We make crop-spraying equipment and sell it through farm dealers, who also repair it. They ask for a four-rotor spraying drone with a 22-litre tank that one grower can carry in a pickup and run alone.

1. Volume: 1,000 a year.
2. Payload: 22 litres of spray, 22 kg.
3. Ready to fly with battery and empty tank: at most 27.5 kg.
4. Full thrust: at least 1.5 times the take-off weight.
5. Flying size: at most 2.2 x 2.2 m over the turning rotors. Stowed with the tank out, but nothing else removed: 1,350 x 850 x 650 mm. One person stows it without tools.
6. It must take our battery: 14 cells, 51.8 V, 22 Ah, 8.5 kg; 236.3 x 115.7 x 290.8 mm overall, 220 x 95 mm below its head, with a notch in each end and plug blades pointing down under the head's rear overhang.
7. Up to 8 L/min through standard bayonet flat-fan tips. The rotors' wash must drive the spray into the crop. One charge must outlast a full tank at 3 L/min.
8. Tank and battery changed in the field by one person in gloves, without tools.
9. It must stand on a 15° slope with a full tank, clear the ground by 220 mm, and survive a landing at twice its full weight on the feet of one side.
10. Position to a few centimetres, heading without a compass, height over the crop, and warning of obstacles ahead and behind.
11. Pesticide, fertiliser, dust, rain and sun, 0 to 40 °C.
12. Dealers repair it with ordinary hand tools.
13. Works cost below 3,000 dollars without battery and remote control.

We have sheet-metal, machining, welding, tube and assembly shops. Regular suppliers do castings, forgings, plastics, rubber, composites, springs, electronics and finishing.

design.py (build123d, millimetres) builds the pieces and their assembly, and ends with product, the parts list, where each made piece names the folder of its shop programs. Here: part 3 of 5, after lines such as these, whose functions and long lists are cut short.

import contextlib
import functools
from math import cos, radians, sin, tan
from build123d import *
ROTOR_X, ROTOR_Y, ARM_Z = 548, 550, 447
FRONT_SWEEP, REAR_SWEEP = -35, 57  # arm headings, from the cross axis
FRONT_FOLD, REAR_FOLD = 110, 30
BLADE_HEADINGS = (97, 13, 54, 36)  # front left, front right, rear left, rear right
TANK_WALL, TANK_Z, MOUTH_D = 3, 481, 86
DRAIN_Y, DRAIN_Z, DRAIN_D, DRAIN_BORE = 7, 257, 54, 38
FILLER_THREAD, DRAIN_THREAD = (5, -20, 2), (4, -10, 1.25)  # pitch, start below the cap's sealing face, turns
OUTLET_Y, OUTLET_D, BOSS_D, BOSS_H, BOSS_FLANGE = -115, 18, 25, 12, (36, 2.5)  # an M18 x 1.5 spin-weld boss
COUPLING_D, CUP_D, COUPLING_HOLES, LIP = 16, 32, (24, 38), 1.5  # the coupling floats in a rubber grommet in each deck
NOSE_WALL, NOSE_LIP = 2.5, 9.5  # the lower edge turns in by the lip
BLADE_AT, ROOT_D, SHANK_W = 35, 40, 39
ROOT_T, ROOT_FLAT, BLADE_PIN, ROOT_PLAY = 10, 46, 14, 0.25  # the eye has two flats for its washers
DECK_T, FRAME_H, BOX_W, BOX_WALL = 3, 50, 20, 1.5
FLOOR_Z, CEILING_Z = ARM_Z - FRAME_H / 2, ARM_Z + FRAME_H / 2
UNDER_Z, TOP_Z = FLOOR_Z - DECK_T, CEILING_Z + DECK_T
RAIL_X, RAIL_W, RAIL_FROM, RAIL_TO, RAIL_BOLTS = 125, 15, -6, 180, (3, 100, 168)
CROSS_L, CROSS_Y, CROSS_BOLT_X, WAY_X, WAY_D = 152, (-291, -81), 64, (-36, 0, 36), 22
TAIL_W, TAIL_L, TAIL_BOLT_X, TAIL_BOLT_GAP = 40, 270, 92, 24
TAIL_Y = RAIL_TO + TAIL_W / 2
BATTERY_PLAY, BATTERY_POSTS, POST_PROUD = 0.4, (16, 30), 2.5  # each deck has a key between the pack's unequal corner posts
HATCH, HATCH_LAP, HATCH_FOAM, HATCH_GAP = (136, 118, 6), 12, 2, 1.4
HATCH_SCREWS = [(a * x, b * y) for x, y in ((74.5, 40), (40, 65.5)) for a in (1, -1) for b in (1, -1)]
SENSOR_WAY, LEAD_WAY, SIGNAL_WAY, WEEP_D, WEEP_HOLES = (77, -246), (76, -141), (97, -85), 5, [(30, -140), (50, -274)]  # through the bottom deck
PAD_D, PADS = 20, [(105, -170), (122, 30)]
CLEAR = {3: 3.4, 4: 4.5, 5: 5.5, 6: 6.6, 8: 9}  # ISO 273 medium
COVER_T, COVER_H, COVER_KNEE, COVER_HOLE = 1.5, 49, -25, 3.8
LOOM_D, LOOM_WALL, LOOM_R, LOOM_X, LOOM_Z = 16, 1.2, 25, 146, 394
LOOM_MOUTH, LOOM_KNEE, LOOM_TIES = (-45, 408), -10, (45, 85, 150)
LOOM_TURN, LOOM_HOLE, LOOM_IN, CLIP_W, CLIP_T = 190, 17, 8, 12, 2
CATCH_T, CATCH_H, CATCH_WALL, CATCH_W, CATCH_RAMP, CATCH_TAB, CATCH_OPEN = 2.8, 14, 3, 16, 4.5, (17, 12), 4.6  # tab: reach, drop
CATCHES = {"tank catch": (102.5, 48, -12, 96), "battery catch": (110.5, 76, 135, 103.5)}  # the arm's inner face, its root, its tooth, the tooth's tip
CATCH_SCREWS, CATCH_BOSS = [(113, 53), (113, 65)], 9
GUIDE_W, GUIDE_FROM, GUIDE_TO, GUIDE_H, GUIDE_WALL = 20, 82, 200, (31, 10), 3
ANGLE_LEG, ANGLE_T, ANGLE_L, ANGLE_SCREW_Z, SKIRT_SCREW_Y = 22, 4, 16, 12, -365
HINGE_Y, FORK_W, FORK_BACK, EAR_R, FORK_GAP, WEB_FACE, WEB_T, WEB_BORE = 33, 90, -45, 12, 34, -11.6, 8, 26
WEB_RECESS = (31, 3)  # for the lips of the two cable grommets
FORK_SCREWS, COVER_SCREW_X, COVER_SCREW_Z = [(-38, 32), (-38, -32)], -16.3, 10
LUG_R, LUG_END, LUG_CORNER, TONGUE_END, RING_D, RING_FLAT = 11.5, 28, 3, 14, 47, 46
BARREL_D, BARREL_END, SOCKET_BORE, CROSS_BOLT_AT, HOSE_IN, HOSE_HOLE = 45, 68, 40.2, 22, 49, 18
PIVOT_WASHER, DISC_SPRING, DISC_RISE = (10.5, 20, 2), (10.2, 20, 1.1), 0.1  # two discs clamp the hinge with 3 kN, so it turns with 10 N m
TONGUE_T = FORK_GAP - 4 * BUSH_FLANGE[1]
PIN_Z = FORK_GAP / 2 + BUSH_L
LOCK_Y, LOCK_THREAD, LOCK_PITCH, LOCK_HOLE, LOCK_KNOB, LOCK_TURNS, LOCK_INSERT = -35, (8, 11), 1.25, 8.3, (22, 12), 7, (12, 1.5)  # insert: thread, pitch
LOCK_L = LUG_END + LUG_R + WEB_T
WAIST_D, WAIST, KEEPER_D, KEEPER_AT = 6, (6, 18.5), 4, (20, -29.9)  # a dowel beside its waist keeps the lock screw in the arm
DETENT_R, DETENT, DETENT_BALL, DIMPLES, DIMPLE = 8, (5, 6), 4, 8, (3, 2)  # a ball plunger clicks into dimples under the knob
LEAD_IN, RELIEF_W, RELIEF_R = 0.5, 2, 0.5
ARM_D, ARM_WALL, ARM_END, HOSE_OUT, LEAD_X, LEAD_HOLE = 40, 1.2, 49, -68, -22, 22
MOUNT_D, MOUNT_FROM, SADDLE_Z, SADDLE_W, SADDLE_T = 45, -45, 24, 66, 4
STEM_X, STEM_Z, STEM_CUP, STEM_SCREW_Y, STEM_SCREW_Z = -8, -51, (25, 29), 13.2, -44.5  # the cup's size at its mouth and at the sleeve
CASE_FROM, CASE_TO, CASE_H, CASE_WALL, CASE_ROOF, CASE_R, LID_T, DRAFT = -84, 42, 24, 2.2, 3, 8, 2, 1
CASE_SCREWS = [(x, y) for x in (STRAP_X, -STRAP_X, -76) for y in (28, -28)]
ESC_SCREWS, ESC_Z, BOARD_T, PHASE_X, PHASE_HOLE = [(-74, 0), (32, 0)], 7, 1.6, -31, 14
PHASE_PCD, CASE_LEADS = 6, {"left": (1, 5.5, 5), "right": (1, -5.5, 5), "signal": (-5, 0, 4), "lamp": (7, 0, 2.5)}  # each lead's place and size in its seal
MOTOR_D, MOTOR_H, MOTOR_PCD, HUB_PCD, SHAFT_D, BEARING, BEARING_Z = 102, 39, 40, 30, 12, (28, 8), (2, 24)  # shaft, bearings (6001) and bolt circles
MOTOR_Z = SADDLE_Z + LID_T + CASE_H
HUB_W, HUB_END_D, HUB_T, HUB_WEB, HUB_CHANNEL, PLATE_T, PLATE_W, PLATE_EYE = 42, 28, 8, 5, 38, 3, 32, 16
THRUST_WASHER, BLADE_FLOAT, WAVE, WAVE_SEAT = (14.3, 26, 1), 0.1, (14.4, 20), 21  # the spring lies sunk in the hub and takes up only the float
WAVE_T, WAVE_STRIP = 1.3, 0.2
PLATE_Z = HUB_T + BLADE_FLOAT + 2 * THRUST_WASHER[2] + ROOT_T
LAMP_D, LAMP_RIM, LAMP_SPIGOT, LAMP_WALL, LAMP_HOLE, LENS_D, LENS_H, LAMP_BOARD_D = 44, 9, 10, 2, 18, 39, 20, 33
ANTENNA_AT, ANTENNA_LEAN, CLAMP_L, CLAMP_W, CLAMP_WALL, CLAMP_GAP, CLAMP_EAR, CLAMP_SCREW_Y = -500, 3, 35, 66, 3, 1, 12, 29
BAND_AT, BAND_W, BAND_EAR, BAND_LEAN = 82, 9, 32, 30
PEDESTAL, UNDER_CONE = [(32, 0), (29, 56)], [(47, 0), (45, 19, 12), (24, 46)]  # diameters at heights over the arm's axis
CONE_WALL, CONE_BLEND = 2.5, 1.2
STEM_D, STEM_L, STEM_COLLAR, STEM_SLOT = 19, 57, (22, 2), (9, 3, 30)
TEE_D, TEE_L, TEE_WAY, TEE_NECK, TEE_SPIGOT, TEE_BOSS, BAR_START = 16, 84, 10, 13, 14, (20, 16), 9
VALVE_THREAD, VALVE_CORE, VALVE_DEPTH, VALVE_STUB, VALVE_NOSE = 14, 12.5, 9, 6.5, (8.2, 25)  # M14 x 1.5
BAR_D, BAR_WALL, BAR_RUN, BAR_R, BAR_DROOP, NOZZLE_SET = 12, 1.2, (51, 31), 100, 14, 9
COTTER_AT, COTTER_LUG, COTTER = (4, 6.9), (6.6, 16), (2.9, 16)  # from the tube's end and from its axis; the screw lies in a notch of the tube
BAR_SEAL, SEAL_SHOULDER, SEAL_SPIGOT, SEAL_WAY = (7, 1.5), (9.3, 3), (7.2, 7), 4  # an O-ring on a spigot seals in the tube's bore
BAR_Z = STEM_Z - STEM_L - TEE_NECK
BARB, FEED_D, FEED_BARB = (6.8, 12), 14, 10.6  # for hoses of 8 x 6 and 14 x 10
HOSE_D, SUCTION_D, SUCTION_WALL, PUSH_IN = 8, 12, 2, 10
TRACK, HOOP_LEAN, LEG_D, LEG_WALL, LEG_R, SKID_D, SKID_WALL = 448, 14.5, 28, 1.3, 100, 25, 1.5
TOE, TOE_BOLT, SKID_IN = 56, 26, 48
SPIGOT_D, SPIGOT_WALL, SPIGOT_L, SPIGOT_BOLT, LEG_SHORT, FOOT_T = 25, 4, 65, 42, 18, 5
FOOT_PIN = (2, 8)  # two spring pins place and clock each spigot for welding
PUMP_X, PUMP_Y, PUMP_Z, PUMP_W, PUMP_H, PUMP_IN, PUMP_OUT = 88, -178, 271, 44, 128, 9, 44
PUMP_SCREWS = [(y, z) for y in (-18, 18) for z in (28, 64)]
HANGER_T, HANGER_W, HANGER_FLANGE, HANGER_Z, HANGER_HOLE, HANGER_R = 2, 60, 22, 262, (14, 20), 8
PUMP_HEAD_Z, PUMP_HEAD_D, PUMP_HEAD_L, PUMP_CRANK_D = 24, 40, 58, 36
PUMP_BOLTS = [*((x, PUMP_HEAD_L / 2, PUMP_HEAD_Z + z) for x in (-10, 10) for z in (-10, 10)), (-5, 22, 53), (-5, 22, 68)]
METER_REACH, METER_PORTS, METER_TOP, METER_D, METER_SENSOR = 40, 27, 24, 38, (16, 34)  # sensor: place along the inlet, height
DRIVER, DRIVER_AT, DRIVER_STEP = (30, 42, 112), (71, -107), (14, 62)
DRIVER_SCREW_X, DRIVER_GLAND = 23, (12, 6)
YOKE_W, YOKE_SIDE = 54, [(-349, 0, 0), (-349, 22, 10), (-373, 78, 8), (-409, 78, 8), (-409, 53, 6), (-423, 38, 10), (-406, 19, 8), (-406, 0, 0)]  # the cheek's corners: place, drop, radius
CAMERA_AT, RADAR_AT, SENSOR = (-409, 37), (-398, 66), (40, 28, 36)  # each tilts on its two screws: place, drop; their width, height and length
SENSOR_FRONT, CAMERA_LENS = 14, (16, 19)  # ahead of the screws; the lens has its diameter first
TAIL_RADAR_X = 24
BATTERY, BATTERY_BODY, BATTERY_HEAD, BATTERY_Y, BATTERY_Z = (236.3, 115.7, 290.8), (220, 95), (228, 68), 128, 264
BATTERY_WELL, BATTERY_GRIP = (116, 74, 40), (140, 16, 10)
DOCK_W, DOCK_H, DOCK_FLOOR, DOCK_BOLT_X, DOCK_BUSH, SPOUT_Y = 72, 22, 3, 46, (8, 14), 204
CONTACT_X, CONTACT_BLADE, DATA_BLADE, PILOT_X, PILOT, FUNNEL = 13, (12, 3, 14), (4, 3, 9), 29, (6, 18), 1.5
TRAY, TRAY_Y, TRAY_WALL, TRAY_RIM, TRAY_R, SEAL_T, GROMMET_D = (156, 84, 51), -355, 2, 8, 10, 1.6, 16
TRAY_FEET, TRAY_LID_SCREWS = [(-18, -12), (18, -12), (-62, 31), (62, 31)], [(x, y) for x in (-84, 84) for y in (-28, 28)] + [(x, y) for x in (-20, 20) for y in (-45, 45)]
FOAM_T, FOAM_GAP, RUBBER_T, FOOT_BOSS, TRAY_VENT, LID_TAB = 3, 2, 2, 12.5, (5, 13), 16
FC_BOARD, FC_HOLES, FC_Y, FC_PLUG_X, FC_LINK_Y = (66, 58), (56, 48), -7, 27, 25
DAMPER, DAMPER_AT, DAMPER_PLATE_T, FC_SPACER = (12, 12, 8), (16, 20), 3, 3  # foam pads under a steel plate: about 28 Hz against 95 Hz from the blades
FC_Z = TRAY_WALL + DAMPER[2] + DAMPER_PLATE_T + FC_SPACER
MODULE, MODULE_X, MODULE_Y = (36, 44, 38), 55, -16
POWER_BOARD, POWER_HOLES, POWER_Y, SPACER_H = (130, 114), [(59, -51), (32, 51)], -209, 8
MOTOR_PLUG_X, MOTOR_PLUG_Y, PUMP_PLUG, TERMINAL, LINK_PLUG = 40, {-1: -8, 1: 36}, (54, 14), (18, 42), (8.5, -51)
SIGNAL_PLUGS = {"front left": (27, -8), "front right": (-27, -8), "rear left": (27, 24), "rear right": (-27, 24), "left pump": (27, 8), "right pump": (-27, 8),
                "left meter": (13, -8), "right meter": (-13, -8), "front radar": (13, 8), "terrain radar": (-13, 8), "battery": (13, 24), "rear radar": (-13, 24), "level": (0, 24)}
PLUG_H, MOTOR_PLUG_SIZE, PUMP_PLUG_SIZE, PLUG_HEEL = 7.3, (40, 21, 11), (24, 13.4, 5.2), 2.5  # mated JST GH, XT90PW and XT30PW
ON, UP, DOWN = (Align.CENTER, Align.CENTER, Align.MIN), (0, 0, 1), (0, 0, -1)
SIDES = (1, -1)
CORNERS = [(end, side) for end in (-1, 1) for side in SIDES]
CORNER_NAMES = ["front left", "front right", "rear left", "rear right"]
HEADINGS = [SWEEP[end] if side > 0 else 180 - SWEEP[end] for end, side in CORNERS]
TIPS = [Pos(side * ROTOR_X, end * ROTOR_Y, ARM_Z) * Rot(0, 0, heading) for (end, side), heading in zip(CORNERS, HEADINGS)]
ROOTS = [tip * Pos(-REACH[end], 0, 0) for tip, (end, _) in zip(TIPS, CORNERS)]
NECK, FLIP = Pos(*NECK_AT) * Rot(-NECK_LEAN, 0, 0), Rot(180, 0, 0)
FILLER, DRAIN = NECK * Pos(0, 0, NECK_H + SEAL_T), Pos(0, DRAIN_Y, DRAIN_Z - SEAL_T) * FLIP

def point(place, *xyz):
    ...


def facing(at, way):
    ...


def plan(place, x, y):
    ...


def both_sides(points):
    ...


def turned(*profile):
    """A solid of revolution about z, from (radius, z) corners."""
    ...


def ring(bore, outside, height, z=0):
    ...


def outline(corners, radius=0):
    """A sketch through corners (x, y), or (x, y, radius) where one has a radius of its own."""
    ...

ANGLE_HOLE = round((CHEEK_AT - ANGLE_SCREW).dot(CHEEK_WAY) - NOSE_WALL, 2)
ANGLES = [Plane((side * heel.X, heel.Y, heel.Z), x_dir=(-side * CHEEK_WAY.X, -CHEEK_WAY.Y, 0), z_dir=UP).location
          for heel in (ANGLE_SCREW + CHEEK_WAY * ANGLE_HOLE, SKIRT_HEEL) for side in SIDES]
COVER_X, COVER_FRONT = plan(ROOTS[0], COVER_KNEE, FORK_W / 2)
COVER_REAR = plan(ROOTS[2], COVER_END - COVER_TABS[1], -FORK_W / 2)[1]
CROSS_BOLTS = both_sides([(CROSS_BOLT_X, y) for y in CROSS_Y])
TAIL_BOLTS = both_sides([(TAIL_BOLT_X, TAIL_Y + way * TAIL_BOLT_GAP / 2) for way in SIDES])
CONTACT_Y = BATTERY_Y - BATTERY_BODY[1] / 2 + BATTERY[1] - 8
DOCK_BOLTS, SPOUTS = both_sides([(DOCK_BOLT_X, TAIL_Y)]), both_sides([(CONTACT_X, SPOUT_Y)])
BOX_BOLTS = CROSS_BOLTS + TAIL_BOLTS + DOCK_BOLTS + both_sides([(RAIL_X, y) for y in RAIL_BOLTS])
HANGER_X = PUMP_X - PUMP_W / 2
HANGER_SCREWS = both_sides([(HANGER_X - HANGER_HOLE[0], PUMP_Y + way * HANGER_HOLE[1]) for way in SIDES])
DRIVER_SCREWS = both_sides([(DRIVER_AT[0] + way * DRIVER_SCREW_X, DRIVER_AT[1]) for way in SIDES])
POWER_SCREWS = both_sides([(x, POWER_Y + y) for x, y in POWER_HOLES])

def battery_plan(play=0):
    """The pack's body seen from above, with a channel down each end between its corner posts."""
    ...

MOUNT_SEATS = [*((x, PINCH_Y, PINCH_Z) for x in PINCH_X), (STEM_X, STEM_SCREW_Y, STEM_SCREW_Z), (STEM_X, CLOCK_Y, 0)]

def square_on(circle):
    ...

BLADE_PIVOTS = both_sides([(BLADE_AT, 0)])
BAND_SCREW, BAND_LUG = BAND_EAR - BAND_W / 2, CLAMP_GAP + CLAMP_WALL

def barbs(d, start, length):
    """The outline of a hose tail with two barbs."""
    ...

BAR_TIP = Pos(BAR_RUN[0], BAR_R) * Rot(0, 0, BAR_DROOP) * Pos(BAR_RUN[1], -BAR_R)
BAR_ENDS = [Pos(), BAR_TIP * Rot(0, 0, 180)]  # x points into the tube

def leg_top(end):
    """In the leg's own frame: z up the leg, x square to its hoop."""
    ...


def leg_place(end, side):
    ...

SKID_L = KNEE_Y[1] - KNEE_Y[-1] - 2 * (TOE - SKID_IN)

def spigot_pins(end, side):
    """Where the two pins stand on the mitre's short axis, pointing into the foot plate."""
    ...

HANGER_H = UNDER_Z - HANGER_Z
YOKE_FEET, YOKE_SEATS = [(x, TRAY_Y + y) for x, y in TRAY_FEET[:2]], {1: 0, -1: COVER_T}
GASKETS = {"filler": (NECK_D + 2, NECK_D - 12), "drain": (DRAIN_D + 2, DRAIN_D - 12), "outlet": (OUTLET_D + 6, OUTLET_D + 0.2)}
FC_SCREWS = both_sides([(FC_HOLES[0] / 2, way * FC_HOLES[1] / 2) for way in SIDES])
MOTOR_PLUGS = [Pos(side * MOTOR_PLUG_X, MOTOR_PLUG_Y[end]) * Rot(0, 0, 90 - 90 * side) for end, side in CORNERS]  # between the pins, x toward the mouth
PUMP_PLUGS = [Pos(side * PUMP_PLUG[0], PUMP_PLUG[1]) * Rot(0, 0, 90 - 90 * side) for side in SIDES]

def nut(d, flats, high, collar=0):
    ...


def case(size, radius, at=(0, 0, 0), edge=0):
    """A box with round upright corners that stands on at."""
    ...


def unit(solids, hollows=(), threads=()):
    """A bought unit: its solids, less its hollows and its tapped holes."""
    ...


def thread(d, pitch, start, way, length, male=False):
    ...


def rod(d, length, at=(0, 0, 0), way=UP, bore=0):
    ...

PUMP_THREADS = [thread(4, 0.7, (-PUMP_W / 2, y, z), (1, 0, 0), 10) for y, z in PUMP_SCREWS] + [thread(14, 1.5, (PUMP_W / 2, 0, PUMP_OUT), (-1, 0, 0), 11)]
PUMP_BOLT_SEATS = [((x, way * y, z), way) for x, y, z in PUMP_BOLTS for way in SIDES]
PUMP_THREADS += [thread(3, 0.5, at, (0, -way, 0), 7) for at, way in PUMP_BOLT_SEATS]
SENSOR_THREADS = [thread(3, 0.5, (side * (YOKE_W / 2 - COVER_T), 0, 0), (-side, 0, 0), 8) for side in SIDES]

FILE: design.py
def nozzle_cap():
    with BuildPart() as cap:
        add(turned((0, -15), (12, -15), (13.5, -17), (13.5, -31), (10, -39), (7, -41), (0, -41)))
        with BuildSketch(Plane.XZ):  # finger wings
            add(outline([(-15, -17), (-19, -34), (19, -34), (15, -17)], 4))
        extrude(amount=2.5, both=True)
        add(turned((0, -15), (9.1, -15), (9.1, -18), (11.3, -18), (11.3, -22.2), (9.1, -22.2), (9.1, -33), (5.1, -33), (5.1, -41), (0, -41)), mode=Mode.SUBTRACT)
    return cap.part


def nozzle_tip():
    return unit([turned((3, -31), (7.5, -31), (7.5, -33), (5, -33), (5, -42), (3, -44), (0.6, -44), (0.6, -41), (3, -39))], [case((12, 1.6, 2), 0.2, (0, 0, -44.5))])


def drip_valve():
    # Liquid enters at the nose and leaves by the cross hole; the diaphragm between them is not drawn
    nose, top = VALVE_NOSE
    body = turned((3, top), (nose / 2, top), (nose / 2, VALVE_STUB), (VALVE_THREAD / 2, VALVE_STUB),
                  (VALVE_THREAD / 2, 0), (13, 0), (14, -2), (14, -13), (10, -21), (6, -23), (6, -28), (12, -29), (12, -33), (5, -35), (0, -35), (0, -8), (3, -8))
    return unit([body, *[case((8, 8, 11), 2, (0, way * 14, -14)) for way in SIDES]], [rod(5, 2 * nose, (-nose, 0, TEE_BOSS[1]), (1, 0, 0))])


def ear_clamp():
    return unit([ring(0, STEM_D + 1.2, 7), case((9, 8, 7), 2, (STEM_D / 2 + 3, 0, 0))], [ring(0, STEM_D - 0.4, 7), case((4.5, 6, 7), 1, (STEM_D / 2 + 4, 0, 0))])


def antenna(root, tip, length):
    return turned((0, -9), (3, -9), (3, 0), (root / 2, 0), (tip / 2, length - 1.5), (tip / 2 - 1.5, length), (0, length))


def pump_housing():
    """A barrel with a lobed, domed diaphragm cover on each end, the round crank case over it, and the ribbed can of the brushless motor on top."""
    r, half, crank, can, across, outward = PUMP_HEAD_D / 2, PUMP_HEAD_L / 2, PUMP_CRANK_D / 2, PUMP_W / 2 - LEAD_IN, (0, 1, 0), (1, 0, 0)
    cover = [(r - 3, 8), (r, 11), (r, half - 8), (r - 1, half - 7.5), (r, half - 7), (r, half - 1, 4), (10, half - 1), (7, half + 4, 4), (0, half + 4)]
    barrel = facing((0, 0, PUMP_HEAD_Z), across) * turned(*[(x, -y, *rest) for x, y, *rest in cover[::-1]], *cover)
    ribs = [corner for z in range(98, 118, 5) for corner in ((can, z), (can - 1.5, z + 0.5), (can - 1.5, z + 2), (can, z + 2.5))]
    column = turned((0, PUMP_HEAD_Z), (crank - 4, PUMP_HEAD_Z), (crank - 4, 42), (crank, 47, 4), (crank, 70), (can, 74, 2), (can, 79), (can - 1, 79.5), (can, 80), *ribs, (can, PUMP_H - 3, 5),
                    (10, PUMP_H - 3), (9, PUMP_H), (0, PUMP_H))
    lobes = [facing((x, 0, z), across) * turned((0, -y), (y / 4, -y, 2), (y / 4, y, 2), (0, y)) for x, y, z in PUMP_BOLTS]
    feet = [rod(10, 15, (-PUMP_W / 2, y, z), outward) for y, z in PUMP_SCREWS]
    return unit([barrel, column, *lobes, *feet, rod(18, 16, (-PUMP_W / 2, 0, PUMP_IN), outward), rod(20, 16, (PUMP_W / 2, 0, PUMP_OUT), (-1, 0, 0))],
                [turned((0, 53), (11, 53), (11, 69), (3.03, 69), (3.03, 78), (15, 78), (15, 116), (3.03, 116), (3.03, PUMP_H), (0, PUMP_H)),
                 rod(8, 20, (-PUMP_W / 2, 0, PUMP_IN), outward), rod(SUCTION_D - 0.2, PUSH_IN, (-PUMP_W / 2, 0, PUMP_IN), outward)], PUMP_THREADS)


def pump_rotor():
    return unit([rod(6, PUMP_H - 56, (0, 0, 55)), rod(29, 37.8, (0, 0, 78.1)), rod(16, 8, (1.5, 0, 57))])


def pump_driver():
    """A finned case that hangs from its flange, with a cable gland up through the deck."""
    (wide, deep, high), (step, upper) = DRIVER, DRIVER_STEP
    fins = [case((wide + 6, 2, high - 30), 0.5, (0, y, 6 - high)) for y in (-17, -12, -7, -2)]
    return unit([case((wide, deep, upper), 4, (0, 0, -upper)), case((wide, deep - step, high), 4, (0, -step / 2, -high)), case((2 * DRIVER_SCREW_X + 10, 14, HANGER_T), 4, (0, 0, -HANGER_T)),
                 *fins, rod(12, wide + 4, (-wide / 2 - 2, 9, 11 - upper), (1, 0, 0)), rod(*DRIVER_GLAND)],
                [rod(CLEAR[4], HANGER_T, (way * DRIVER_SCREW_X, 0, 0), DOWN) for way in SIDES])


def flow_meter():
    """Screwed into the pump's outlet along x: the round impeller chamber with its sensor on top, and two push-in ports that look up."""
    ports, r, (sensor, high), outward = [(METER_REACH, way * METER_PORTS) for way in SIDES], METER_D / 2, METER_SENSOR, (1, 0, 0)
    chamber = turned((0, -9), (7, -9), (7, 0), (10, 0), (10, 4), (r, 4, 4), (r, 20), (r - 1, 20.5), (r, 21), (r, 28, 5), (10, 29), (10, METER_REACH + 12, 6), (0, METER_REACH + 12))
    port = turned((0, -15), (12, -15, 6), (12, 6), (10, 8), (10, 11), (12, 12), (12, 18, 2), (7, 19), (7, METER_TOP - 2), (8.5, METER_TOP - 2), (8.5, METER_TOP), (0, METER_TOP))
    return unit([facing((0, 0, 0), outward) * chamber, Pos(sensor, 0) * turned((0, 0), (9, 0), (9, high - 10), (11, high - 9), (11, high, 3), (0, high)),
                 rod(16, 2 * METER_PORTS, (METER_REACH, -METER_PORTS, 0), (0, 1, 0)), *[Pos(x, y) * port for x, y in ports]],
                [rod(7, METER_REACH + 9, (-9, 0, 0), outward), rod(7.5, 2 * METER_PORTS, (METER_REACH, -METER_PORTS, 0), (0, 1, 0)), *[rod(HOSE_D + 0.2, METER_TOP + 5, (x, y, -5)) for x, y in ports]])


def sensor_pod(corner):
    """A round-cornered case that looks along z, with a trunnion on each side and cooling grooves round its back."""
    wide, high, long = SENSOR
    with BuildPart() as pod:
        with BuildSketch(Plane.XY.offset(SENSOR_FRONT)):
            RectangleRounded(wide, high, corner)
        extrude(amount=-long)
        fillet(pod.edges().filter_by(Plane.XY), 4)
        with BuildSketch(*[Plane.XY.offset(SENSOR_FRONT - long + z) for z in (5, 8, 11)]):
            Rectangle(2 * wide, 2 * high)
            RectangleRounded(wide - 3, high - 3, corner - 1.5, mode=Mode.SUBTRACT)
        extrude(amount=1.5, mode=Mode.SUBTRACT)
        Cylinder(7, YOKE_W - 2 * COVER_T, rotation=(0, 90, 0))
    return pod.part


def front_camera():
    d, ahead = CAMERA_LENS
    return unit([sensor_pod(13), turned((0, 0), (12, 0), (12, 15), (d / 2 + 2.5, ahead + 2, 1), (d / 2, ahead + 2), (d / 2, ahead), (0, ahead))], threads=SENSOR_THREADS)


def camera_glass():
    r = CAMERA_LENS[0] / 2
    return turned((0, 0), (r, 0), (r, 2), (r / 2, 4, r), (0, 4))


def front_radar():
    with BuildPart() as radome:
        with BuildSketch(Plane.XY.offset(SENSOR_FRONT)):
            RectangleRounded(SENSOR[0] - 9, SENSOR[1] - 9, 7)
        extrude(amount=4, taper=20)
        fillet(radome.edges().group_by(Axis.Z)[-1], 4)
    return unit([sensor_pod(10), radome.part], threads=SENSOR_THREADS)


def suction_tee():
    return unit([rod(18, 40, (-20, 0, 0), (1, 0, 0)), rod(17, 12), turned((0, 12), *barbs(FEED_BARB, 12, 12), (0, 24))], [rod(9, 40, (-20, 0, 0), (1, 0, 0)), rod(8, 24), *[rod(SUCTION_D - 0.2, PUSH_IN, (way * PUSH_IN, 0, 0), (way, 0, 0)) for way in SIDES]])


def coupling_socket():
    """Its funnel stands through the top deck: it leads the tank's nipple in, and keeps drips out of the frame."""
    neck, cup, top = COUPLING_D / 2, CUP_D / 2, FRAME_H + DECK_T + LIP
    return turned((4, -24), *barbs(FEED_BARB, -15, -9)[::-1], (neck, -15), (neck, LIP), (13, LIP), (13, 36), (cup, 42), (cup, top), (cup - 2, top), (cup - 2, 46), (7.1, 36), (7.1, 20), (4, 20))


VALVE_SEAT = -BOSS_FLANGE[1] - SEAL_T


def outlet_boss():
    return unit([ring(OUTLET_D, BOSS_D, BOSS_H), ring(OUTLET_D, BOSS_FLANGE[0], -BOSS_FLANGE[1])])


def outlet_valve():
    """Screwed in from outside by its hexagon, with the dip hose already on its tail."""
    r, flange = OUTLET_D / 2, GASKETS["outlet"][0] / 2
    return unit([turned((4, -36), (5.5, -36), (7, -33), (7, VALVE_SEAT - 1.5), (flange, VALVE_SEAT - 1.5), (flange, VALVE_SEAT), (r, VALVE_SEAT), (r, BOSS_H), *barbs(FEED_BARB, BOSS_H, 8), (4, BOSS_H + 8)),
                 Pos(0, 0, VALVE_SEAT - 6.5) * nut(10, 19, 5)])


def strainer():
    """It snaps into the drain neck from outside, clear of the cap; the tank drains through its rim. The mesh is left off its windows"""
    r, catch = DRAIN_BORE / 2 - 0.1, TANK_WALL + 0.2
    body = turned((0, -1), (r + 1.5, -1), (r + 1.5, 0), (r, 0), (r, catch), (r + 0.7, catch), (r - 0.4, catch + 4), (r - 1.2, catch + 4), (r - 1.2, 0.5), (10, 0.5), (10, 30),
                  *barbs(FEED_BARB, 32, 12), (4, 44), (4, 29), (8, 29), (8, 0.5), (0, 0.5))
    cuts = [case((6, 22, 24), 1, (0, 0, 2)), case((2, 2 * r + 4, 8), 0.5, (0, 0, 0.5)), *[rod(6, 2, (0, way * 14, -1)) for way in SIDES]]
    return unit([body], [Rot(0, 0, a) * cut for a in (0, 60, 120) for cut in cuts])


def wedge(size, at, grow, height):
    """From a rectangle at a place to one that is larger by grow all round, at a height above or below it."""
    with BuildPart() as part:
        for more, z in ((0, 0), (grow, height)):
            with BuildSketch(Plane(at).offset(z)):
                Rectangle(size[0] + 2 * more, size[1] + 2 * more)
        loft()
    return part.part


BLADES_AT = [(-CONTACT_X, CONTACT_BLADE), (0, DATA_BLADE), (CONTACT_X, CONTACT_BLADE)]


def battery():
    (wide, deep), (head, high), seat = BATTERY_BODY, BATTERY_HEAD, TOP_Z - BATTERY_Z
    back, top, plug, y = BATTERY[1] - deep / 2, seat + high, seat + DOCK_H + LEAD_IN, CONTACT_Y - BATTERY_Y
    _, _, tooth, tip = CATCHES["battery catch"]
    with BuildPart() as pack:
        extrude(battery_plan(), amount=seat, dir=UP)
        add(wedge((wide - 6, deep - 6), (0, 0, 0), seat / 3, seat), mode=Mode.INTERSECT)  # lead-in at the foot
        add([case((44, 2 * POST_PROUD, seat), 1, (x, way * deep / 2, 0)) for x in (-72, -24, 24, 72) for way in SIDES], mode=Mode.SUBTRACT)
        add([case((2 * wide, deep - 40, 2), 1), case((wide - 44, 2 * deep, 2), 1)], mode=Mode.SUBTRACT)  # between the four feet
        add([case((head, deep - 5, 39), 8, (0, 0, seat)), case((head - 4, deep - 9, high), 8, (0, 0, seat), 4), case((BATTERY[0], 40, 16), 3, (0, 0, seat + 42))])
        extrude(Plane.YZ * outline([(0, plug), (back, plug), (back, top - 16, 3), (back - 18, top - 3), (0, top - 3)]), amount=55, both=True)
        add(case(BATTERY_WELL, 8, (0, 0, top - BATTERY_WELL[2])), mode=Mode.SUBTRACT)
        add([case(BATTERY_GRIP, 4, (0, 0, top - BATTERY_GRIP[2] / 2), 2.5), case((40, 3, 16), 1, (0, back - 16, BATTERY[2] - 16))])
        for side in SIDES:  # the window in each end of the head, the seam of the shells, and the notch for the catch
            add([case((6, 34, 10), 1, (side * BATTERY[0] / 2, 0, seat + 45)), case((2, 1.2, seat), 0.3, (side * (wide / 2 - POST_PROUD), -5, 0)),
                 case((wide - 2 * tip + 2, CATCH_W + 2, CATCH_H + 2), 1, (side * wide / 2, tooth - BATTERY_Y, UNDER_Z - CATCH_H - LEAD_IN - BATTERY_Z))], mode=Mode.SUBTRACT)
            add(Pos(side * PILOT_X, y, plug) * turned((0, 0), (PILOT[0] / 2, 0), (PILOT[0] / 2, 4 - PILOT[1]), (1, -PILOT[1]), (0, -PILOT[1])))
        for x, (*size, long) in BLADES_AT:
            add([wedge(size, (x, y, plug), 0, 2 - long), wedge(size, (x, y, plug + 2 - long), -1, -2)])
    return pack.part


def battery_contact(slotted=True):
    """It stands on the socket's floor, sunk under its face; the lead is fixed under the foot."""
    (wide, thick, long), high, foot = CONTACT_BLADE, DOCK_H - 2 * DOCK_FLOOR, SPOUT_Y - CONTACT_Y + 8
    return unit([case((wide + 3, thick + 3, high), 1), case((wide + 3, foot, 4), 1, (0, foot / 2, 0))], [wedge((wide + 0.6, thick), (0, 0, high), 0, 2 - long)] * slotted)


def battery_socket():
    """Funnels take the pack's two pilots and then its blades; the middle blade carries the data contacts."""
    y, r, spouts = CONTACT_Y - TAIL_Y, PILOT[0] / 2 + 0.1, [(x, y - TAIL_Y) for x, y in SPOUTS]
    hollows = [Pos(side * PILOT_X, y, DOCK_H) * turned((0, 0), (r + FUNNEL, 0), (r, -3), (r, -PILOT[1]), (0, -PILOT[1])) for side in SIDES]
    for x, (wide, thick, long) in BLADES_AT:
        hollows += [wedge((wide + 0.6, thick + 0.4), (x, y, DOCK_H), 0, -long), wedge((wide + 0.6, thick + 0.4), (x, y, DOCK_H - 2.5), FUNNEL, 2.5)]
    return unit([case((DOCK_W, TAIL_W - 4, DOCK_H), 4), case((2 * DOCK_BOLT_X + 22, 24, DOCK_FLOOR), 5), *[rod(LOOM_HOLE - 2, 6, (*at, 0), DOWN) for at in spouts]],
                [*hollows, *[Pos(side * CONTACT_X, y, DOCK_FLOOR) * battery_contact(False) for side in SIDES], *[rod(LOOM_HOLE - 4, 9, (*at, DOCK_FLOOR), DOWN) for at in spouts],
                 *[rod(DOCK_BUSH[1], DOCK_FLOOR, (x, 0, 0)) for x, _ in DOCK_BOLTS]])


def loom_path(side, out=0):
    """From inside the rear member down, round the battery and forward under the rail; out shifts a lead toward the outside of the bend."""
    return [(side * x, y, z) for x, y, z in ((CONTACT_X, SPOUT_Y + out, FLOOR_Z + LOOM_IN), (CONTACT_X, SPOUT_Y + out, LOOM_Z), (LOOM_X + out, LOOM_TURN + 0.9 * out, LOOM_Z),
                                             (LOOM_X + out, LOOM_KNEE, LOOM_Z), (LOOM_X + out, *LOOM_MOUTH))]


def loom_sleeve(side):
    with BuildPart() as sleeve:
        with BuildLine() as path:
            FilletPolyline(*loom_path(side), radius=LOOM_R)
        with BuildSketch(Plane(path.line @ 0, z_dir=path.line % 0)):
            Circle(LOOM_D / 2)
            Circle(LOOM_D / 2 - LOOM_WALL, mode=Mode.SUBTRACT)
        sweep(path=path.line)
    return sleeve.part


def loom_clip():
    """Its foot lies under a nut of the rail, and its ring stands off below."""
    reach, drop = LOOM_X - RAIL_X, UNDER_Z - LOOM_Z
    eye = lambda d: rod(d, CLIP_W, (reach, -CLIP_W / 2, -drop), (0, 1, 0))
    return unit([case((reach + 8, CLIP_W, CLIP_T), 1, (reach / 2 - 2, 0, -CLIP_T)), case((4, CLIP_W, drop), 1, (reach, 0, -drop)), eye(LOOM_D + 3)],
                [eye(LOOM_D), case((8, 2 * CLIP_W, LOOM_D), 1, (reach, 0, -drop - LOOM_D)), rod(CLEAR[5], CLIP_T, way=DOWN)])


def loom_tie():
    return unit([ring(0, LOOM_D + 2, 4), case((5, 5, 4), 1, (LOOM_D / 2 + 2.5, 0, 0)), case((8, 1, 4), 0.3, (LOOM_D / 2 + 5, 0, 0))], [ring(0, LOOM_D, 4)])


def power_plug(size):
    return case(size, 1, (size[0] / 2 - PLUG_HEEL, 0, 0))


def signal_plug(ways):
    return case((3.3 + 1.25 * ways, 4.3, PLUG_H), 0.5)


def cable_bush(hole, length, squeeze=0):
    r, wall = hole / 2, 1.2
    free = r + (squeeze or hole / 100)
    return turned((r - wall, -length), (r - LEAD_IN, -length), (free, LEAD_IN - length), (free, 0), (r + 1.5, 0), (r + 1.5, wall), (r - wall, wall))


def cable_seal(hole, length, leads):
    """A bush whose face closes tight round each lead (x, y, diameter)."""
    return unit([cable_bush(hole, length, 0.35), ring(0, hole - 1, 2.2, -1)], [rod(d, 4, (x, y, -2)) for x, y, d in leads])


def grommet(wall, hole=GROMMET_D, bore=10):  # the membrane that closes round the leads is not drawn
    r, lip = hole / 2, wall / 2 + LIP
    return turned((bore / 2, -lip), (r, -lip), (r + 1, -wall / 2), (r, -wall / 2), (r, wall / 2), (r + 2, wall / 2), (r + 2, lip), (bore / 2, lip))


# Where the copies stand

def each(places, *offsets):
    return [place * offset for place in places for offset in offsets]


def above(places, z):
    return [Pos(x, y, z) for x, y in places]


def below(places, z):
    return [Pos(x, y, z) * FLIP for x, y in places]


FORKS = [root * Rot(90 - 90 * side, 0, 0) for root, (_, side) in zip(ROOTS, CORNERS)]
PIVOTS, LOCKS = [plan(fork, 0, HINGE_Y) for fork in FORKS], [root * Pos(LUG_END, side * LOCK_Y) * Rot(0, 90, 0) for root, (_, side) in zip(ROOTS, CORNERS)]
FORK_PLAN = [plan(fork, *p) for fork in FORKS for p in FORK_SCREWS]
CASES, MOTORS, LAMPS = each(TIPS, Pos(0, 0, SADDLE_Z + LID_T)), each(TIPS, Pos(0, 0, MOTOR_Z)), each(TIPS, Pos(ARM_END, 0, 0) * Rot(0, 90, 0))
HUBS = [Pos(point(motor, 0, 0, MOTOR_H)) * Rot(0, 0, heading) for motor, heading in zip(MOTORS, BLADE_HEADINGS)]
BLADES = each(HUBS, *[Rot(0, 0, a) * Pos(BLADE_AT, 0, PLATE_Z - THRUST_WASHER[2] - ROOT_T / 2) for a in (0, 180)])
SPIN = [-1, 1, 1, -1]  # 1 is anticlockwise from above
BARS = [Pos(point(tip, STEM_X, 0, BAR_Z)) for tip in TIPS]
BAR_TUBES = each(BARS, *[Rot(0, 0, a) * Pos(BAR_START, 0, 0) * Rot(-90, 0, 0) for a in (0, 180)])
NOZZLES = each(BAR_TUBES, Pos(point(BAR_TIP, NOZZLE_SET, 0, 0)) * Rot(90, 0, 0))
MASTS = [tip * Pos(ANTENNA_AT, 0, 0) * Rot(-side * ANTENNA_LEAN, 0, 0) for tip, side in zip(TIPS[2:], SIDES)]
BANDS = [root * Rot(side * BAND_LEAN, 0, 0) * Plane.YZ.offset(BAND_AT).location for root, side in zip(ROOTS[2:], SIDES)]
LEGS = [leg_place(*corner) for corner in CORNERS]
SPIGOTS = [place * leg_top(end) for place, (end, _) in zip(LEGS, CORNERS)]
TOE_BOLTS = each(LEGS, Pos(TOE_BOLT, 0, 0) * Rot(-90, 0, 0))
PUMPS = [Pos(side * PUMP_X, PUMP_Y, PUMP_Z) * Rot(0, 0, 90 - 90 * side) for side in SIDES]
SENSORS = [Pos(0, y, UNDER_Z - drop) * Rot(90, 0, 0) for y, drop in (CAMERA_AT, RADAR_AT)]
POWER, TRAY_AT, FC = Pos(0, POWER_Y, FLOOR_Z + SPACER_H), Pos(0, TRAY_Y, FLOOR_Z), Pos(0, TRAY_Y + FC_Y, FLOOR_Z + FC_Z) * Rot(0, 0, 180)
HATCH_AT, PIVOT_FOOT = Pos(0, POWER_Y, TOP_Z), ARM_Z - PIN_Z
BUMPER = (20, 14)  # the folded rear arm rests on it
STOWED = radians(REAR_SWEEP + REAR_FOLD)
BUMPER_Y = PIVOTS[2][1] + (RAIL_X + RAIL_W / 2 + BUMPER[1] - PIVOTS[2][0] - (HINGE_Y - ARM_D / 2) / sin(STOWED)) * tan(STOWED)
SQUEEZE = (RUBBER_T - SEAL_T) / 2

AT = {
    "Bottom deck": [Pos(0, 0, UNDER_Z)],
    "Top deck": [Pos(0, 0, CEILING_Z)],
    "Side rail": [Pos(side * RAIL_X, 0, ARM_Z) * Rot(0, 0, 90) for side in SIDES],
    "Cross member": [Pos(0, y, ARM_Z) for y in CROSS_Y],
    "Rear member": [Pos(0, TAIL_Y, ARM_Z)],
    "Frame sleeve": above(BOX_BOLTS, FLOOR_Z),
    "Side cover": [Plane((side * COVER_X, (COVER_FRONT + COVER_REAR) / 2, ARM_Z), x_dir=(0, 1, 0), z_dir=(side, 0, 0)).location for side in SIDES],
    "Side cover screw": [fork * facing((COVER_SCREW_X, -end * (FORK_W / 2 + COVER_T), way * COVER_SCREW_Z), (0, -end, 0)) for fork, (end, _) in zip(FORKS, CORNERS) for way in SIDES],
    "Loom sleeve left": [Pos()],
    "Loom sleeve right": [Pos()],
    "Loom clip": [Pos(side * RAIL_X, y, UNDER_Z) * Rot(0, 0, 90 - 90 * side) for side in SIDES for y in RAIL_BOLTS[:2]],
    "Loom tie": [Plane((side * LOOM_X, y, LOOM_Z), x_dir=DOWN, z_dir=(0, 1, 0)).location for side in SIDES for y in LOOM_TIES],
    "Bay catch": [Pos(0, 0, UNDER_Z - CATCH_H)],
    "Catch screw": below(CATCH_SCREWS, UNDER_Z - CATCH_H),
    "Hatch nut": each([HATCH_AT], *below(HATCH_SCREWS, -DECK_T)),
    "Hatch gasket": [HATCH_AT * Pos(0, 0, (HATCH_GAP - HATCH_FOAM) / 2)],
    "Hatch lid": [HATCH_AT * Pos(0, 0, HATCH_GAP)],
    "Hatch screw": each([HATCH_AT], *above(HATCH_SCREWS, HATCH_GAP + COVER_T)),
    "Battery guide": above(both_sides([(RAIL_X, 0)]), TOP_Z),
    "Frame bolt": above(CROSS_BOLTS[::2], TOP_Z + LID_T) + above(CROSS_BOLTS[1::2] + both_sides([(RAIL_X, RAIL_BOLTS[0])]), TOP_Z),
    "Frame nut": below(CROSS_BOLTS[::2] + CROSS_BOLTS[1::2] + DOCK_BOLTS, UNDER_Z) + below(both_sides([(RAIL_X, y) for y in RAIL_BOLTS[:2]]), UNDER_Z - CLIP_T),
    "Rear bolt": above(TAIL_BOLTS, TOP_Z) + above(DOCK_BOLTS, TOP_Z + DOCK_FLOOR + 1.1) + above(both_sides([(RAIL_X, RAIL_BOLTS[1])]), TOP_Z + GUIDE_WALL),
    "Corner bolt": above(both_sides([(RAIL_X, RAIL_BOLTS[2])]), TOP_Z + GUIDE_WALL),
    "Leg plate nut": below(TAIL_BOLTS + both_sides([(RAIL_X, RAIL_BOLTS[2])]), UNDER_Z - FOOT_T),
    "Fork screw": above(FORK_PLAN[1:4:2] + FORK_PLAN[4:], TOP_Z) + below(FORK_PLAN[4:], UNDER_Z),
    "Leg plate screw": below(FORK_PLAN[:4], UNDER_Z - FOOT_T),
    "Cover angle": ANGLES,
    "Angle screw": each(ANGLES, Pos(ANGLE_HOLE, 0, ANGLE_T)),
    "Angle nut": each(ANGLES[2:], Pos(ANGLE_HOLE, 0, -DECK_T) * FLIP),
    "Nose cover": [Pos()],
    "Nose screw": each(ANGLES, facing((-NOSE_WALL, 0, ANGLE_SCREW_Z), (-1, 0, 0))),
    "Tank pad": below(both_sides(PADS), TOP_Z),
    "Arm bumper": [facing((side * (RAIL_X + RAIL_W / 2), BUMPER_Y, ARM_Z), (-side, 0, 0)) for side in SIDES],
    "Hinge fork": FORKS,
    "Fork sleeve": [facing((x, y, ARM_Z + way * FORK_GAP / 2), (0, 0, -way)) for x, y in PIVOTS for way in SIDES],
    "Fork grommet": each(ROOTS, facing((WEB_FACE - WEB_RECESS[1], 0, 0), (1, 0, 0))),
    "Socket grommet": each(ROOTS, facing((-LUG_R, 0, 0), (-1, 0, 0))),
    "Pivot pin": above(PIVOTS, ARM_Z + PIN_Z),
    "Pivot washer": below(PIVOTS, PIVOT_FOOT),
    "Pivot spring": below(PIVOTS, PIVOT_FOOT - PIVOT_WASHER[2]),
    "Pivot nut": below(PIVOTS, PIVOT_FOOT - PIVOT_WASHER[2] - 2 * DISC_SPRING[2] - DISC_RISE),
    "Lock screw": LOCKS,
    "Lock insert": each(LOCKS, Pos(0, 0, -LOCK_L)),
    "Lock keeper": [root * Pos(KEEPER_AT[0], side * KEEPER_AT[1], -TONGUE_T / 2) for root, (_, side) in zip(ROOTS, CORNERS)],
    **dict.fromkeys(["Lock detent", "Detent ball"], each(LOCKS, Pos(-DETENT_R, 0, 0))),
    "Hinge bush": each(FORKS, *[facing((0, HINGE_Y, way * TONGUE_T / 2), (0, 0, way)) for way in SIDES]),
    "Arm socket left": ROOTS[::2],
    "Arm socket right": ROOTS[1::2],
    "Socket bolt": each(ROOTS, Pos(CROSS_BOLT_AT, 0, RING_FLAT / 2)),
    "Socket nut": each(ROOTS, Pos(CROSS_BOLT_AT, 0, -RING_FLAT / 2) * FLIP),
    "Front arm": TIPS[:2],
    "Rear arm": TIPS[2:],
    "Motor mount": TIPS,
    "Pinch screw": each(TIPS, *[facing(seat, (0, 1, 0)) for seat in MOUNT_SEATS[:3]]),
    "Clocking screw": each(TIPS, facing(MOUNT_SEATS[4], (0, 1, 0))),
    "Case lid": each(TIPS, Pos(0, 0, SADDLE_Z)),
    "Controller case": CASES,
    "Saddle screw": each(TIPS, *below(CASE_SCREWS[:4], SADDLE_Z - SADDLE_T)),
    "Lid screw": each(TIPS, *below(CASE_SCREWS[4:], SADDLE_Z)),

    "Motor controller": each(CASES, Pos(0, 0, ESC_Z)),
    "Controller screw": each(CASES, *below(ESC_SCREWS, ESC_Z)),
    "Motor screw": each(MOTORS, *below(square_on(MOTOR_PCD), -CASE_ROOF)),
    **dict.fromkeys(["Motor base", "Motor stator", "Motor winding"], MOTORS),
    **dict.fromkeys(["Motor bell", "Motor magnets"], each(HUBS, Pos(0, 0, -MOTOR_H))),
    **dict.fromkeys(["Bearing outer ring", "Bearing inner ring"], each(MOTORS, *[Pos(0, 0, z) for z in BEARING_Z])),
    "Propeller hub": HUBS,
    "Hub screw": each(HUBS, *above(square_on(HUB_PCD), HUB_WEB)),
    "Blade CW": BLADES[:2] + BLADES[6:],
    "Blade CCW": BLADES[2:6],
    "Blade post": each(HUBS, *above(BLADE_PIVOTS, 0)),
    "Blade washer": each(BLADES, Pos(0, 0, -ROOT_T / 2 - THRUST_WASHER[2]), Pos(0, 0, ROOT_T / 2)),
    "Hub plate": each(HUBS, Pos(0, 0, PLATE_Z)),
    "Blade spring": each(HUBS, *above(BLADE_PIVOTS, HUB_T + BLADE_FLOAT - WAVE_T)),
    "Blade screw": each(HUBS, *above(BLADE_PIVOTS, PLATE_Z + PLATE_T)),
    "Lamp holder": LAMPS,
    **dict.fromkeys(["Lamp board", "Lamp lens"], each(LAMPS, Pos(0, 0, LAMP_WALL))),
    "Nozzle stem": each(TIPS, Pos(STEM_X, 0, STEM_Z)),
    "Stem screw": each(TIPS, facing(MOUNT_SEATS[3], (0, 1, 0))),
    "Ear clamp": [bar * Pos(0, 0, TEE_NECK + 3) * Rot(0, 0, 90 - 90 * end) for bar, (end, _) in zip(BARS, CORNERS)],
    "Bar tee": BARS,
    "Hose ferrule": each(BARS, Pos(0, 0, TEE_NECK + TEE_SPIGOT)),
    "Hose bush": each(TIPS, facing((HOSE_OUT, 0, -ARM_D / 2), DOWN)),
    "Lead bush": each(CASES, Pos(LEAD_X, 0, 0)),
    "Drip valve": each(BARS, Pos(0, 0, -TEE_BOSS[1])),
    "Bar tube": BAR_TUBES,
    "Bar seal": each(BAR_TUBES, *[end * Plane.YZ.offset(SEAL_SHOULDER[1] + BAR_SEAL[1] / 2).location for end in BAR_ENDS]),
    "Bar screw": [facing(point(end, *COTTER_AT, 0) - Vector(0, COTTER_LUG[1] / 2, 0), (0, -1, 0)) for end in each(BAR_TUBES, *BAR_ENDS)],
    **dict.fromkeys(["Nozzle body", "Nozzle seal", "Nozzle tip", "Nozzle cap"], NOZZLES),
    "Antenna pedestal": MASTS,
    "Antenna cone": each(MASTS, FLIP),
    "RTK antenna": each(MASTS, Pos(0, 0, PEDESTAL[-1][1])),
    "Radio antenna": each(MASTS, FLIP * Pos(0, 0, UNDER_CONE[-1][1])),
    "Antenna nut": each(MASTS, Pos(0, 0, PEDESTAL[-1][1] - CONE_WALL) * FLIP, Pos(0, 0, CONE_WALL - UNDER_CONE[-1][1])),
    "Antenna screw": each(MASTS, *[Pos(0, way * CLAMP_SCREW_Y, CLAMP_GAP / 2 + CLAMP_WALL) for way in SIDES]),
    "Antenna lock nut": each(MASTS, *[FLIP * Pos(0, way * CLAMP_SCREW_Y, CLAMP_GAP / 2 + CLAMP_WALL) for way in SIDES]),
    "Cable band": BANDS,
    "Band screw": each(BANDS, facing((BAND_LUG, BAND_SCREW, 0), (1, 0, 0))),
    "Band nut": each(BANDS, facing((-BAND_LUG, BAND_SCREW, 0), (-1, 0, 0))),
    "Front leg": LEGS[:2],
    "Rear leg": LEGS[2:],
    "Skid": each(LEGS[:2], Pos(SKID_IN - SKID_L, 0, 0)),
    "Skid collar": each(LEGS, Pos(TOE_BOLT, 0, 0)),
    "Skid bolt": each(TOE_BOLTS, Pos(0, 0, LEG_D / 2)),
    "Skid nut": each(TOE_BOLTS, FLIP * Pos(0, 0, LEG_D / 2)),
    **{f"Leg spigot {name}": [spigot] for name, spigot in zip(CORNER_NAMES, SPIGOTS)},
    "Leg screw": each(SPIGOTS, *[facing((way * LEG_D / 2, 0, -SPIGOT_BOLT), (way, 0, 0)) for way in SIDES]),
    "Spigot pin": [spigot * pin * Pos(0, 0, -FOOT_PIN[1] / 2) for spigot, corner in zip(SPIGOTS, CORNERS) for pin in spigot_pins(*corner)],
    "Front leg plate": [ROOTS[0] * Pos(0, 0, UNDER_Z - FOOT_T - ARM_Z), ROOTS[1] * Pos(0, 0, UNDER_Z - ARM_Z) * FLIP],
    "Rear leg plate": [Pos(0, 0, UNDER_Z - FOOT_T), Pos(0, 0, UNDER_Z) * Rot(0, 180, 0)],
    "Pump bracket": [Plane((side * HANGER_X, PUMP_Y, HANGER_Z + HANGER_H / 2), x_dir=UP, z_dir=(-side, 0, 0)).location for side in SIDES],
    "Clinch nut": above(HANGER_SCREWS + DRIVER_SCREWS + CATCH_SCREWS, FLOOR_Z),
    "Pump driver": above(both_sides([DRIVER_AT]), UNDER_Z),
    "Driver screw": below(DRIVER_SCREWS, UNDER_Z - HANGER_T),
    "Bracket screw": below(HANGER_SCREWS, UNDER_Z - HANGER_T) + above(HANGER_SCREWS, HANGER_Z + HANGER_T),
    **dict.fromkeys(["Pump", "Pump rotor"], PUMPS),
    "Pump cover screw": each(PUMPS, *[facing(at, (0, way, 0)) for at, way in PUMP_BOLT_SEATS]),
    "Pump screw": each(PUMPS, *[facing((-PUMP_W / 2 - HANGER_T, y, z), (-1, 0, 0)) for y, z in PUMP_SCREWS]),
    "Flow meter": each(PUMPS, Pos(PUMP_W / 2, 0, PUMP_OUT)),
    "Suction tee": [Pos(0, PUMP_Y, PUMP_Z + PUMP_IN)],
    "Suction tube": [facing((side * PUSH_IN, PUMP_Y, PUMP_Z + PUMP_IN), (side, 0, 0)) for side in SIDES],
    "Coupling socket": [Pos(0, OUTLET_Y, FLOOR_Z)],
    "Coupling grommet": [Pos(0, OUTLET_Y, UNDER_Z + DECK_T / 2)],
    "Funnel grommet": [Pos(0, OUTLET_Y, TOP_Z - DECK_T / 2)],
    "Bulkhead nut": [Pos(0, OUTLET_Y, UNDER_Z - LIP) * FLIP],
    "Terrain radar": [Pos(0, PUMP_Y, HANGER_Z)],
    **dict.fromkeys(["Radar bracket left", "Radar bracket right"], [Pos(0, 0, UNDER_Z) * Rot(0, 180, 0)]),
    "Front radar": SENSORS[1:],
    "Front camera": SENSORS[:1],
    "Camera glass": each(SENSORS[:1], Pos(0, 0, CAMERA_LENS[1])),
    **{name: each([at], *[facing((side * YOKE_W / 2, 0, 0), (side, 0, 0)) for side in SIDES]) for name, at in zip(("Camera screw", "Front radar screw"), SENSORS)},
    "Rear radar": [Pos(0, TAIL_Y + TAIL_W / 2, ARM_Z) * Rot(-90, 0, 0)],
    "Rear radar screw": [facing((side * TAIL_RADAR_X, RAIL_TO + TAIL_W - BOX_WALL, ARM_Z), (0, -1, 0)) for side in SIDES],
    "Battery": [Pos(0, BATTERY_Y, BATTERY_Z)],
    "Battery socket": [Pos(0, TAIL_Y, TOP_Z)],
    "Battery contact": above(both_sides([(CONTACT_X, CONTACT_Y)]), TOP_Z + DOCK_FLOOR),
    **dict.fromkeys(["Socket mount", "Socket sleeve"], above(DOCK_BOLTS, TOP_Z)),
    "Frame bush": [facing((x, CROSS_Y[0] + BOX_W / 2, ARM_Z), (0, 1, 0)) for x in WAY_X],
    "Phase bush": each(MOTORS, *below([(PHASE_X, 0)], -CASE_ROOF)),
    "Power board": [POWER],
    "Board spacer": above(POWER_SCREWS, FLOOR_Z),
    "Board screw": above(POWER_SCREWS, FLOOR_Z + SPACER_H + BOARD_T),
    "Board nut": below(POWER_SCREWS, UNDER_Z),
    "Motor plug": each([POWER * Pos(0, 0, BOARD_T)], *MOTOR_PLUGS),
    "Pump plug": each([POWER * Pos(0, 0, BOARD_T)], *PUMP_PLUGS),
    "Battery terminal": each([POWER], *above(both_sides([TERMINAL]), BOARD_T)),
    "Signal plug": each([POWER], *above(SIGNAL_PLUGS.values(), BOARD_T)),
    **{name: [POWER * Pos(side * LINK_PLUG[0], LINK_PLUG[1], BOARD_T), FC * Pos(-side * LINK_PLUG[0], FC_LINK_Y, BOARD_T)] for name, side in zip(("Rotor link plug", "Spray link plug"), SIDES)},
    "Controller plug": each([FC], *[Pos(-side * FC_PLUG_X, 0, BOARD_T) * Rot(0, 0, 90) for side in SIDES]),
    "Deck grommet": above(both_sides([SENSOR_WAY, LEAD_WAY, SIGNAL_WAY]), UNDER_Z + DECK_T / 2),
    "Electronics tray": [TRAY_AT],
    "Tray screw": below(YOKE_FEET, UNDER_Z - 2 * COVER_T) + each([TRAY_AT], *below(TRAY_FEET[2:], -DECK_T)),
    "Tray grommet": [TRAY_AT * Pos(x, (TRAY[1] - TRAY_WALL) / 2 - (TRAY[2] - FRAME_H / 2) * tan(radians(DRAFT)), FRAME_H / 2) * Rot(-90 - DRAFT, 0, 0) for x in WAY_X],
    "Flight controller": [FC],
    "Damper pad": each([FC], *above(both_sides([(DAMPER_AT[0], way * DAMPER_AT[1]) for way in SIDES]), TRAY_WALL - FC_Z)),
    "Damper plate": [TRAY_AT * Pos(0, FC_Y, TRAY_WALL + DAMPER[2])],
    "Tray board spacer": each([FC], *above(FC_SCREWS, -FC_SPACER)),
    "Tray board screw": each([FC], *above(FC_SCREWS, BOARD_T)),
    "Tray vent": [TRAY_AT * Pos(0, 0, TRAY[2] + FOAM_GAP + LID_T)],
    "RTK receiver": [TRAY_AT * Pos(MODULE_X, MODULE_Y, TRAY_WALL)],
    "Radio": [TRAY_AT * Pos(-MODULE_X, MODULE_Y, TRAY_WALL)],
    "Tray gasket": [TRAY_AT * Pos(0, 0, TRAY[2] + (FOAM_GAP - FOAM_T) / 2)],
    "Tray lid": [TRAY_AT * Pos(0, 0, TRAY[2] + FOAM_GAP)],
    "Tray lid screw": each([TRAY_AT], *above(TRAY_LID_SCREWS, TRAY[2] + FOAM_GAP + LID_T)),
    "Tank": [NECK],
    **dict.fromkeys(["Filler cap", "Cap vent"], [FILLER]),
    "Filler gasket": [FILLER * Pos(0, 0, SQUEEZE - RUBBER_T)],
    "Drain cap": [DRAIN],
    "Drain gasket": [DRAIN * Pos(0, 0, SQUEEZE - RUBBER_T)],
    "Strainer": [Pos(0, DRAIN_Y, DRAIN_Z)],
    **dict.fromkeys(["Outlet boss", "Outlet valve"], [Pos(0, OUTLET_Y, TANK_Z)]),
    "Outlet gasket": [Pos(0, OUTLET_Y, TANK_Z - BOSS_FLANGE[1] + SQUEEZE - RUBBER_T)],
}


# Words for the product

ANODISED, PAINTED, BLACK, RUBBER, STEEL = "black anodised", "black paint", "black plastic", "black rubber", "stainless steel"
BLACKENED, BLUE, WHITE, YELLOW = "blackened steel", "#12a8e8 plastic", "#f4f3ec plastic", "yellow plastic"
MOTOR = "brushless outrunner motor 102 x 39, 100 rpm/V, 52 V, 60 A continuous, 4200 W peak, on two sealed 6001 bearings"
PUMP = "brushless motor 52 V 90 W with diaphragm pump head, 4 L/min at 5 bar"
CAMERA = "sealed wide-angle pilot's camera, 5 V 1 W"
NOZZLE = "bayonet elbow nozzle with flat-fan tip 110-02"
DOCK = "floating blade battery socket 60 V, 180 A continuous, 360 A peak, with four data contacts"
PLUNGER = "smooth spring ball plunger 5 x 6, 6 to 12 N"
PHASES = [plan(Rot(0, 0, a), PHASE_PCD / 2, 0) for a in (60, 180, 300)]
STUD = [thread(6, 1, (0, 0, 0), DOWN, 9, True)]
BLADE_FOLD = (145.7, 132.7)  # toward the leading edge it meets the other blade, toward the trailing edge the hub
LIFT_OUT = 230
CAPS = [("drain cap", DRAIN, DRAIN_THREAD[0], 3.5), ("filler cap", FILLER, FILLER_THREAD[0], 6)]  # place, pitch, turns to come off


def made(folder, material, finish, threads=None):
    return {"folder": folder, "material": material, "finish": finish, **({"threads": threads} if threads else {})}


def bought(name, material, finish, grams, threads=None):
    return {"bought": name, "material": material, "finish": finish, "grams": grams, **({"threads": threads} if threads else {})}


def copies(*names):
    return [f"{name}-{k + 1}" for name in names for k in range(len(AT[name]))]


def share(k, count, *names):
    """The copies that belong to the k-th of count like units."""
    return [copy for name in names for copy in copies(name)[k * len(AT[name]) // count:(k + 1) * len(AT[name]) // count]]


def place_of(copy):
    name, _, number = copy.rpartition("-")
    return AT[name][int(number) - 1]


SOCKETS, ARMS = ["Arm socket left-1", "Arm socket right-1", "Arm socket left-2", "Arm socket right-2"], copies("Front arm", "Rear arm")
BLADE_COPIES = copies("Blade CW")[:2] + copies("Blade CCW") + copies("Blade CW")[2:]
LEG_COPIES, LEG_PLATES, LOOMS = copies("Front leg", "Rear leg"), copies("Front leg plate", "Rear leg plate"), copies("Loom sleeve left", "Loom sleeve right")
STATOR_PARTS, ROTOR_PARTS = ["Motor base", "Motor stator", "Motor winding", "Bearing outer ring"], ["Motor bell", "Motor magnets", "Bearing inner ring"]
NOZZLE_PARTS = ["Nozzle body", "Nozzle seal", "Nozzle tip", "Nozzle cap"]
LINKS = copies("Rotor link plug", "Spray link plug")
ARM_PARTS = ["Hinge bush", "Socket grommet", "Lock keeper", "Lock detent", "Socket bolt", "Socket nut", "Motor mount", "Pinch screw", "Clocking screw", "Case lid", "Controller case", "Saddle screw", "Lid screw", "Motor controller", "Controller screw",
             "Motor screw", "Phase bush", *STATOR_PARTS, "Lamp holder", "Lamp board", "Lamp lens", "Lead bush", "Hose bush",
             "Nozzle stem", "Stem screw", "Ear clamp", "Bar tee", "Hose ferrule", "Drip valve", "Bar tube", "Bar seal", "Bar screw", *NOZZLE_PARTS]
MAST_PARTS = ["Cable band", "Band screw", "Band nut", "Antenna pedestal", "Antenna cone", "RTK antenna", "Radio antenna", "Antenna nut", "Antenna screw", "Antenna lock nut"]
ACROSS_ARM = {f"{name} rotor": (heading + 90 * spin - blades) % 360 for name, heading, blades, spin in zip(CORNER_NAMES, HEADINGS, BLADE_HEADINGS, SPIN)}
BLADES_IN = {f"{name} blade {n}": turn for name in CORNER_NAMES for n, turn in ((1, 90), (2, -90))}
UNLOCKED = {f"{name} lock": 360 * LOCK_TURNS for name in CORNER_NAMES}
FOLDED = {f"{name} fold": FRONT_FOLD if end < 0 else REAR_FOLD for name, (end, _) in zip(CORNER_NAMES, CORNERS)}
SIDE_NAMES = ["left", "right"]


def bodies():
    out = {"frame": ["Bottom deck-1"], "battery": ["Battery-1"], "filler cap": copies("Filler cap", "Filler gasket", "Cap vent"),
           "drain cap": copies("Drain cap", "Drain gasket"), "tank": copies("Tank", "Outlet boss", "Outlet valve", "Outlet gasket", "Strainer")}
    for k, name in enumerate(CORNER_NAMES):
        out[f"{name} arm"] = [SOCKETS[k], ARMS[k], *share(k, 4, *ARM_PARTS), *(share(k - 2, 2, *MAST_PARTS) if k > 1 else [])]
        out[f"{name} lock"], out[f"{name} detent"] = share(k, 4, "Lock screw"), share(k, 4, "Detent ball")
        out[f"{name} rotor"] = share(k, 4, *ROTOR_PARTS, "Propeller hub", "Hub screw", "Blade post", "Blade washer", "Hub plate", "Blade spring", "Blade screw")
        out.update({f"{name} blade {n + 1}": [BLADE_COPIES[2 * k + n]] for n in range(2)})
    return out | {f"{name} pump": share(k, 2, "Pump rotor") for k, name in enumerate(SIDE_NAMES)}
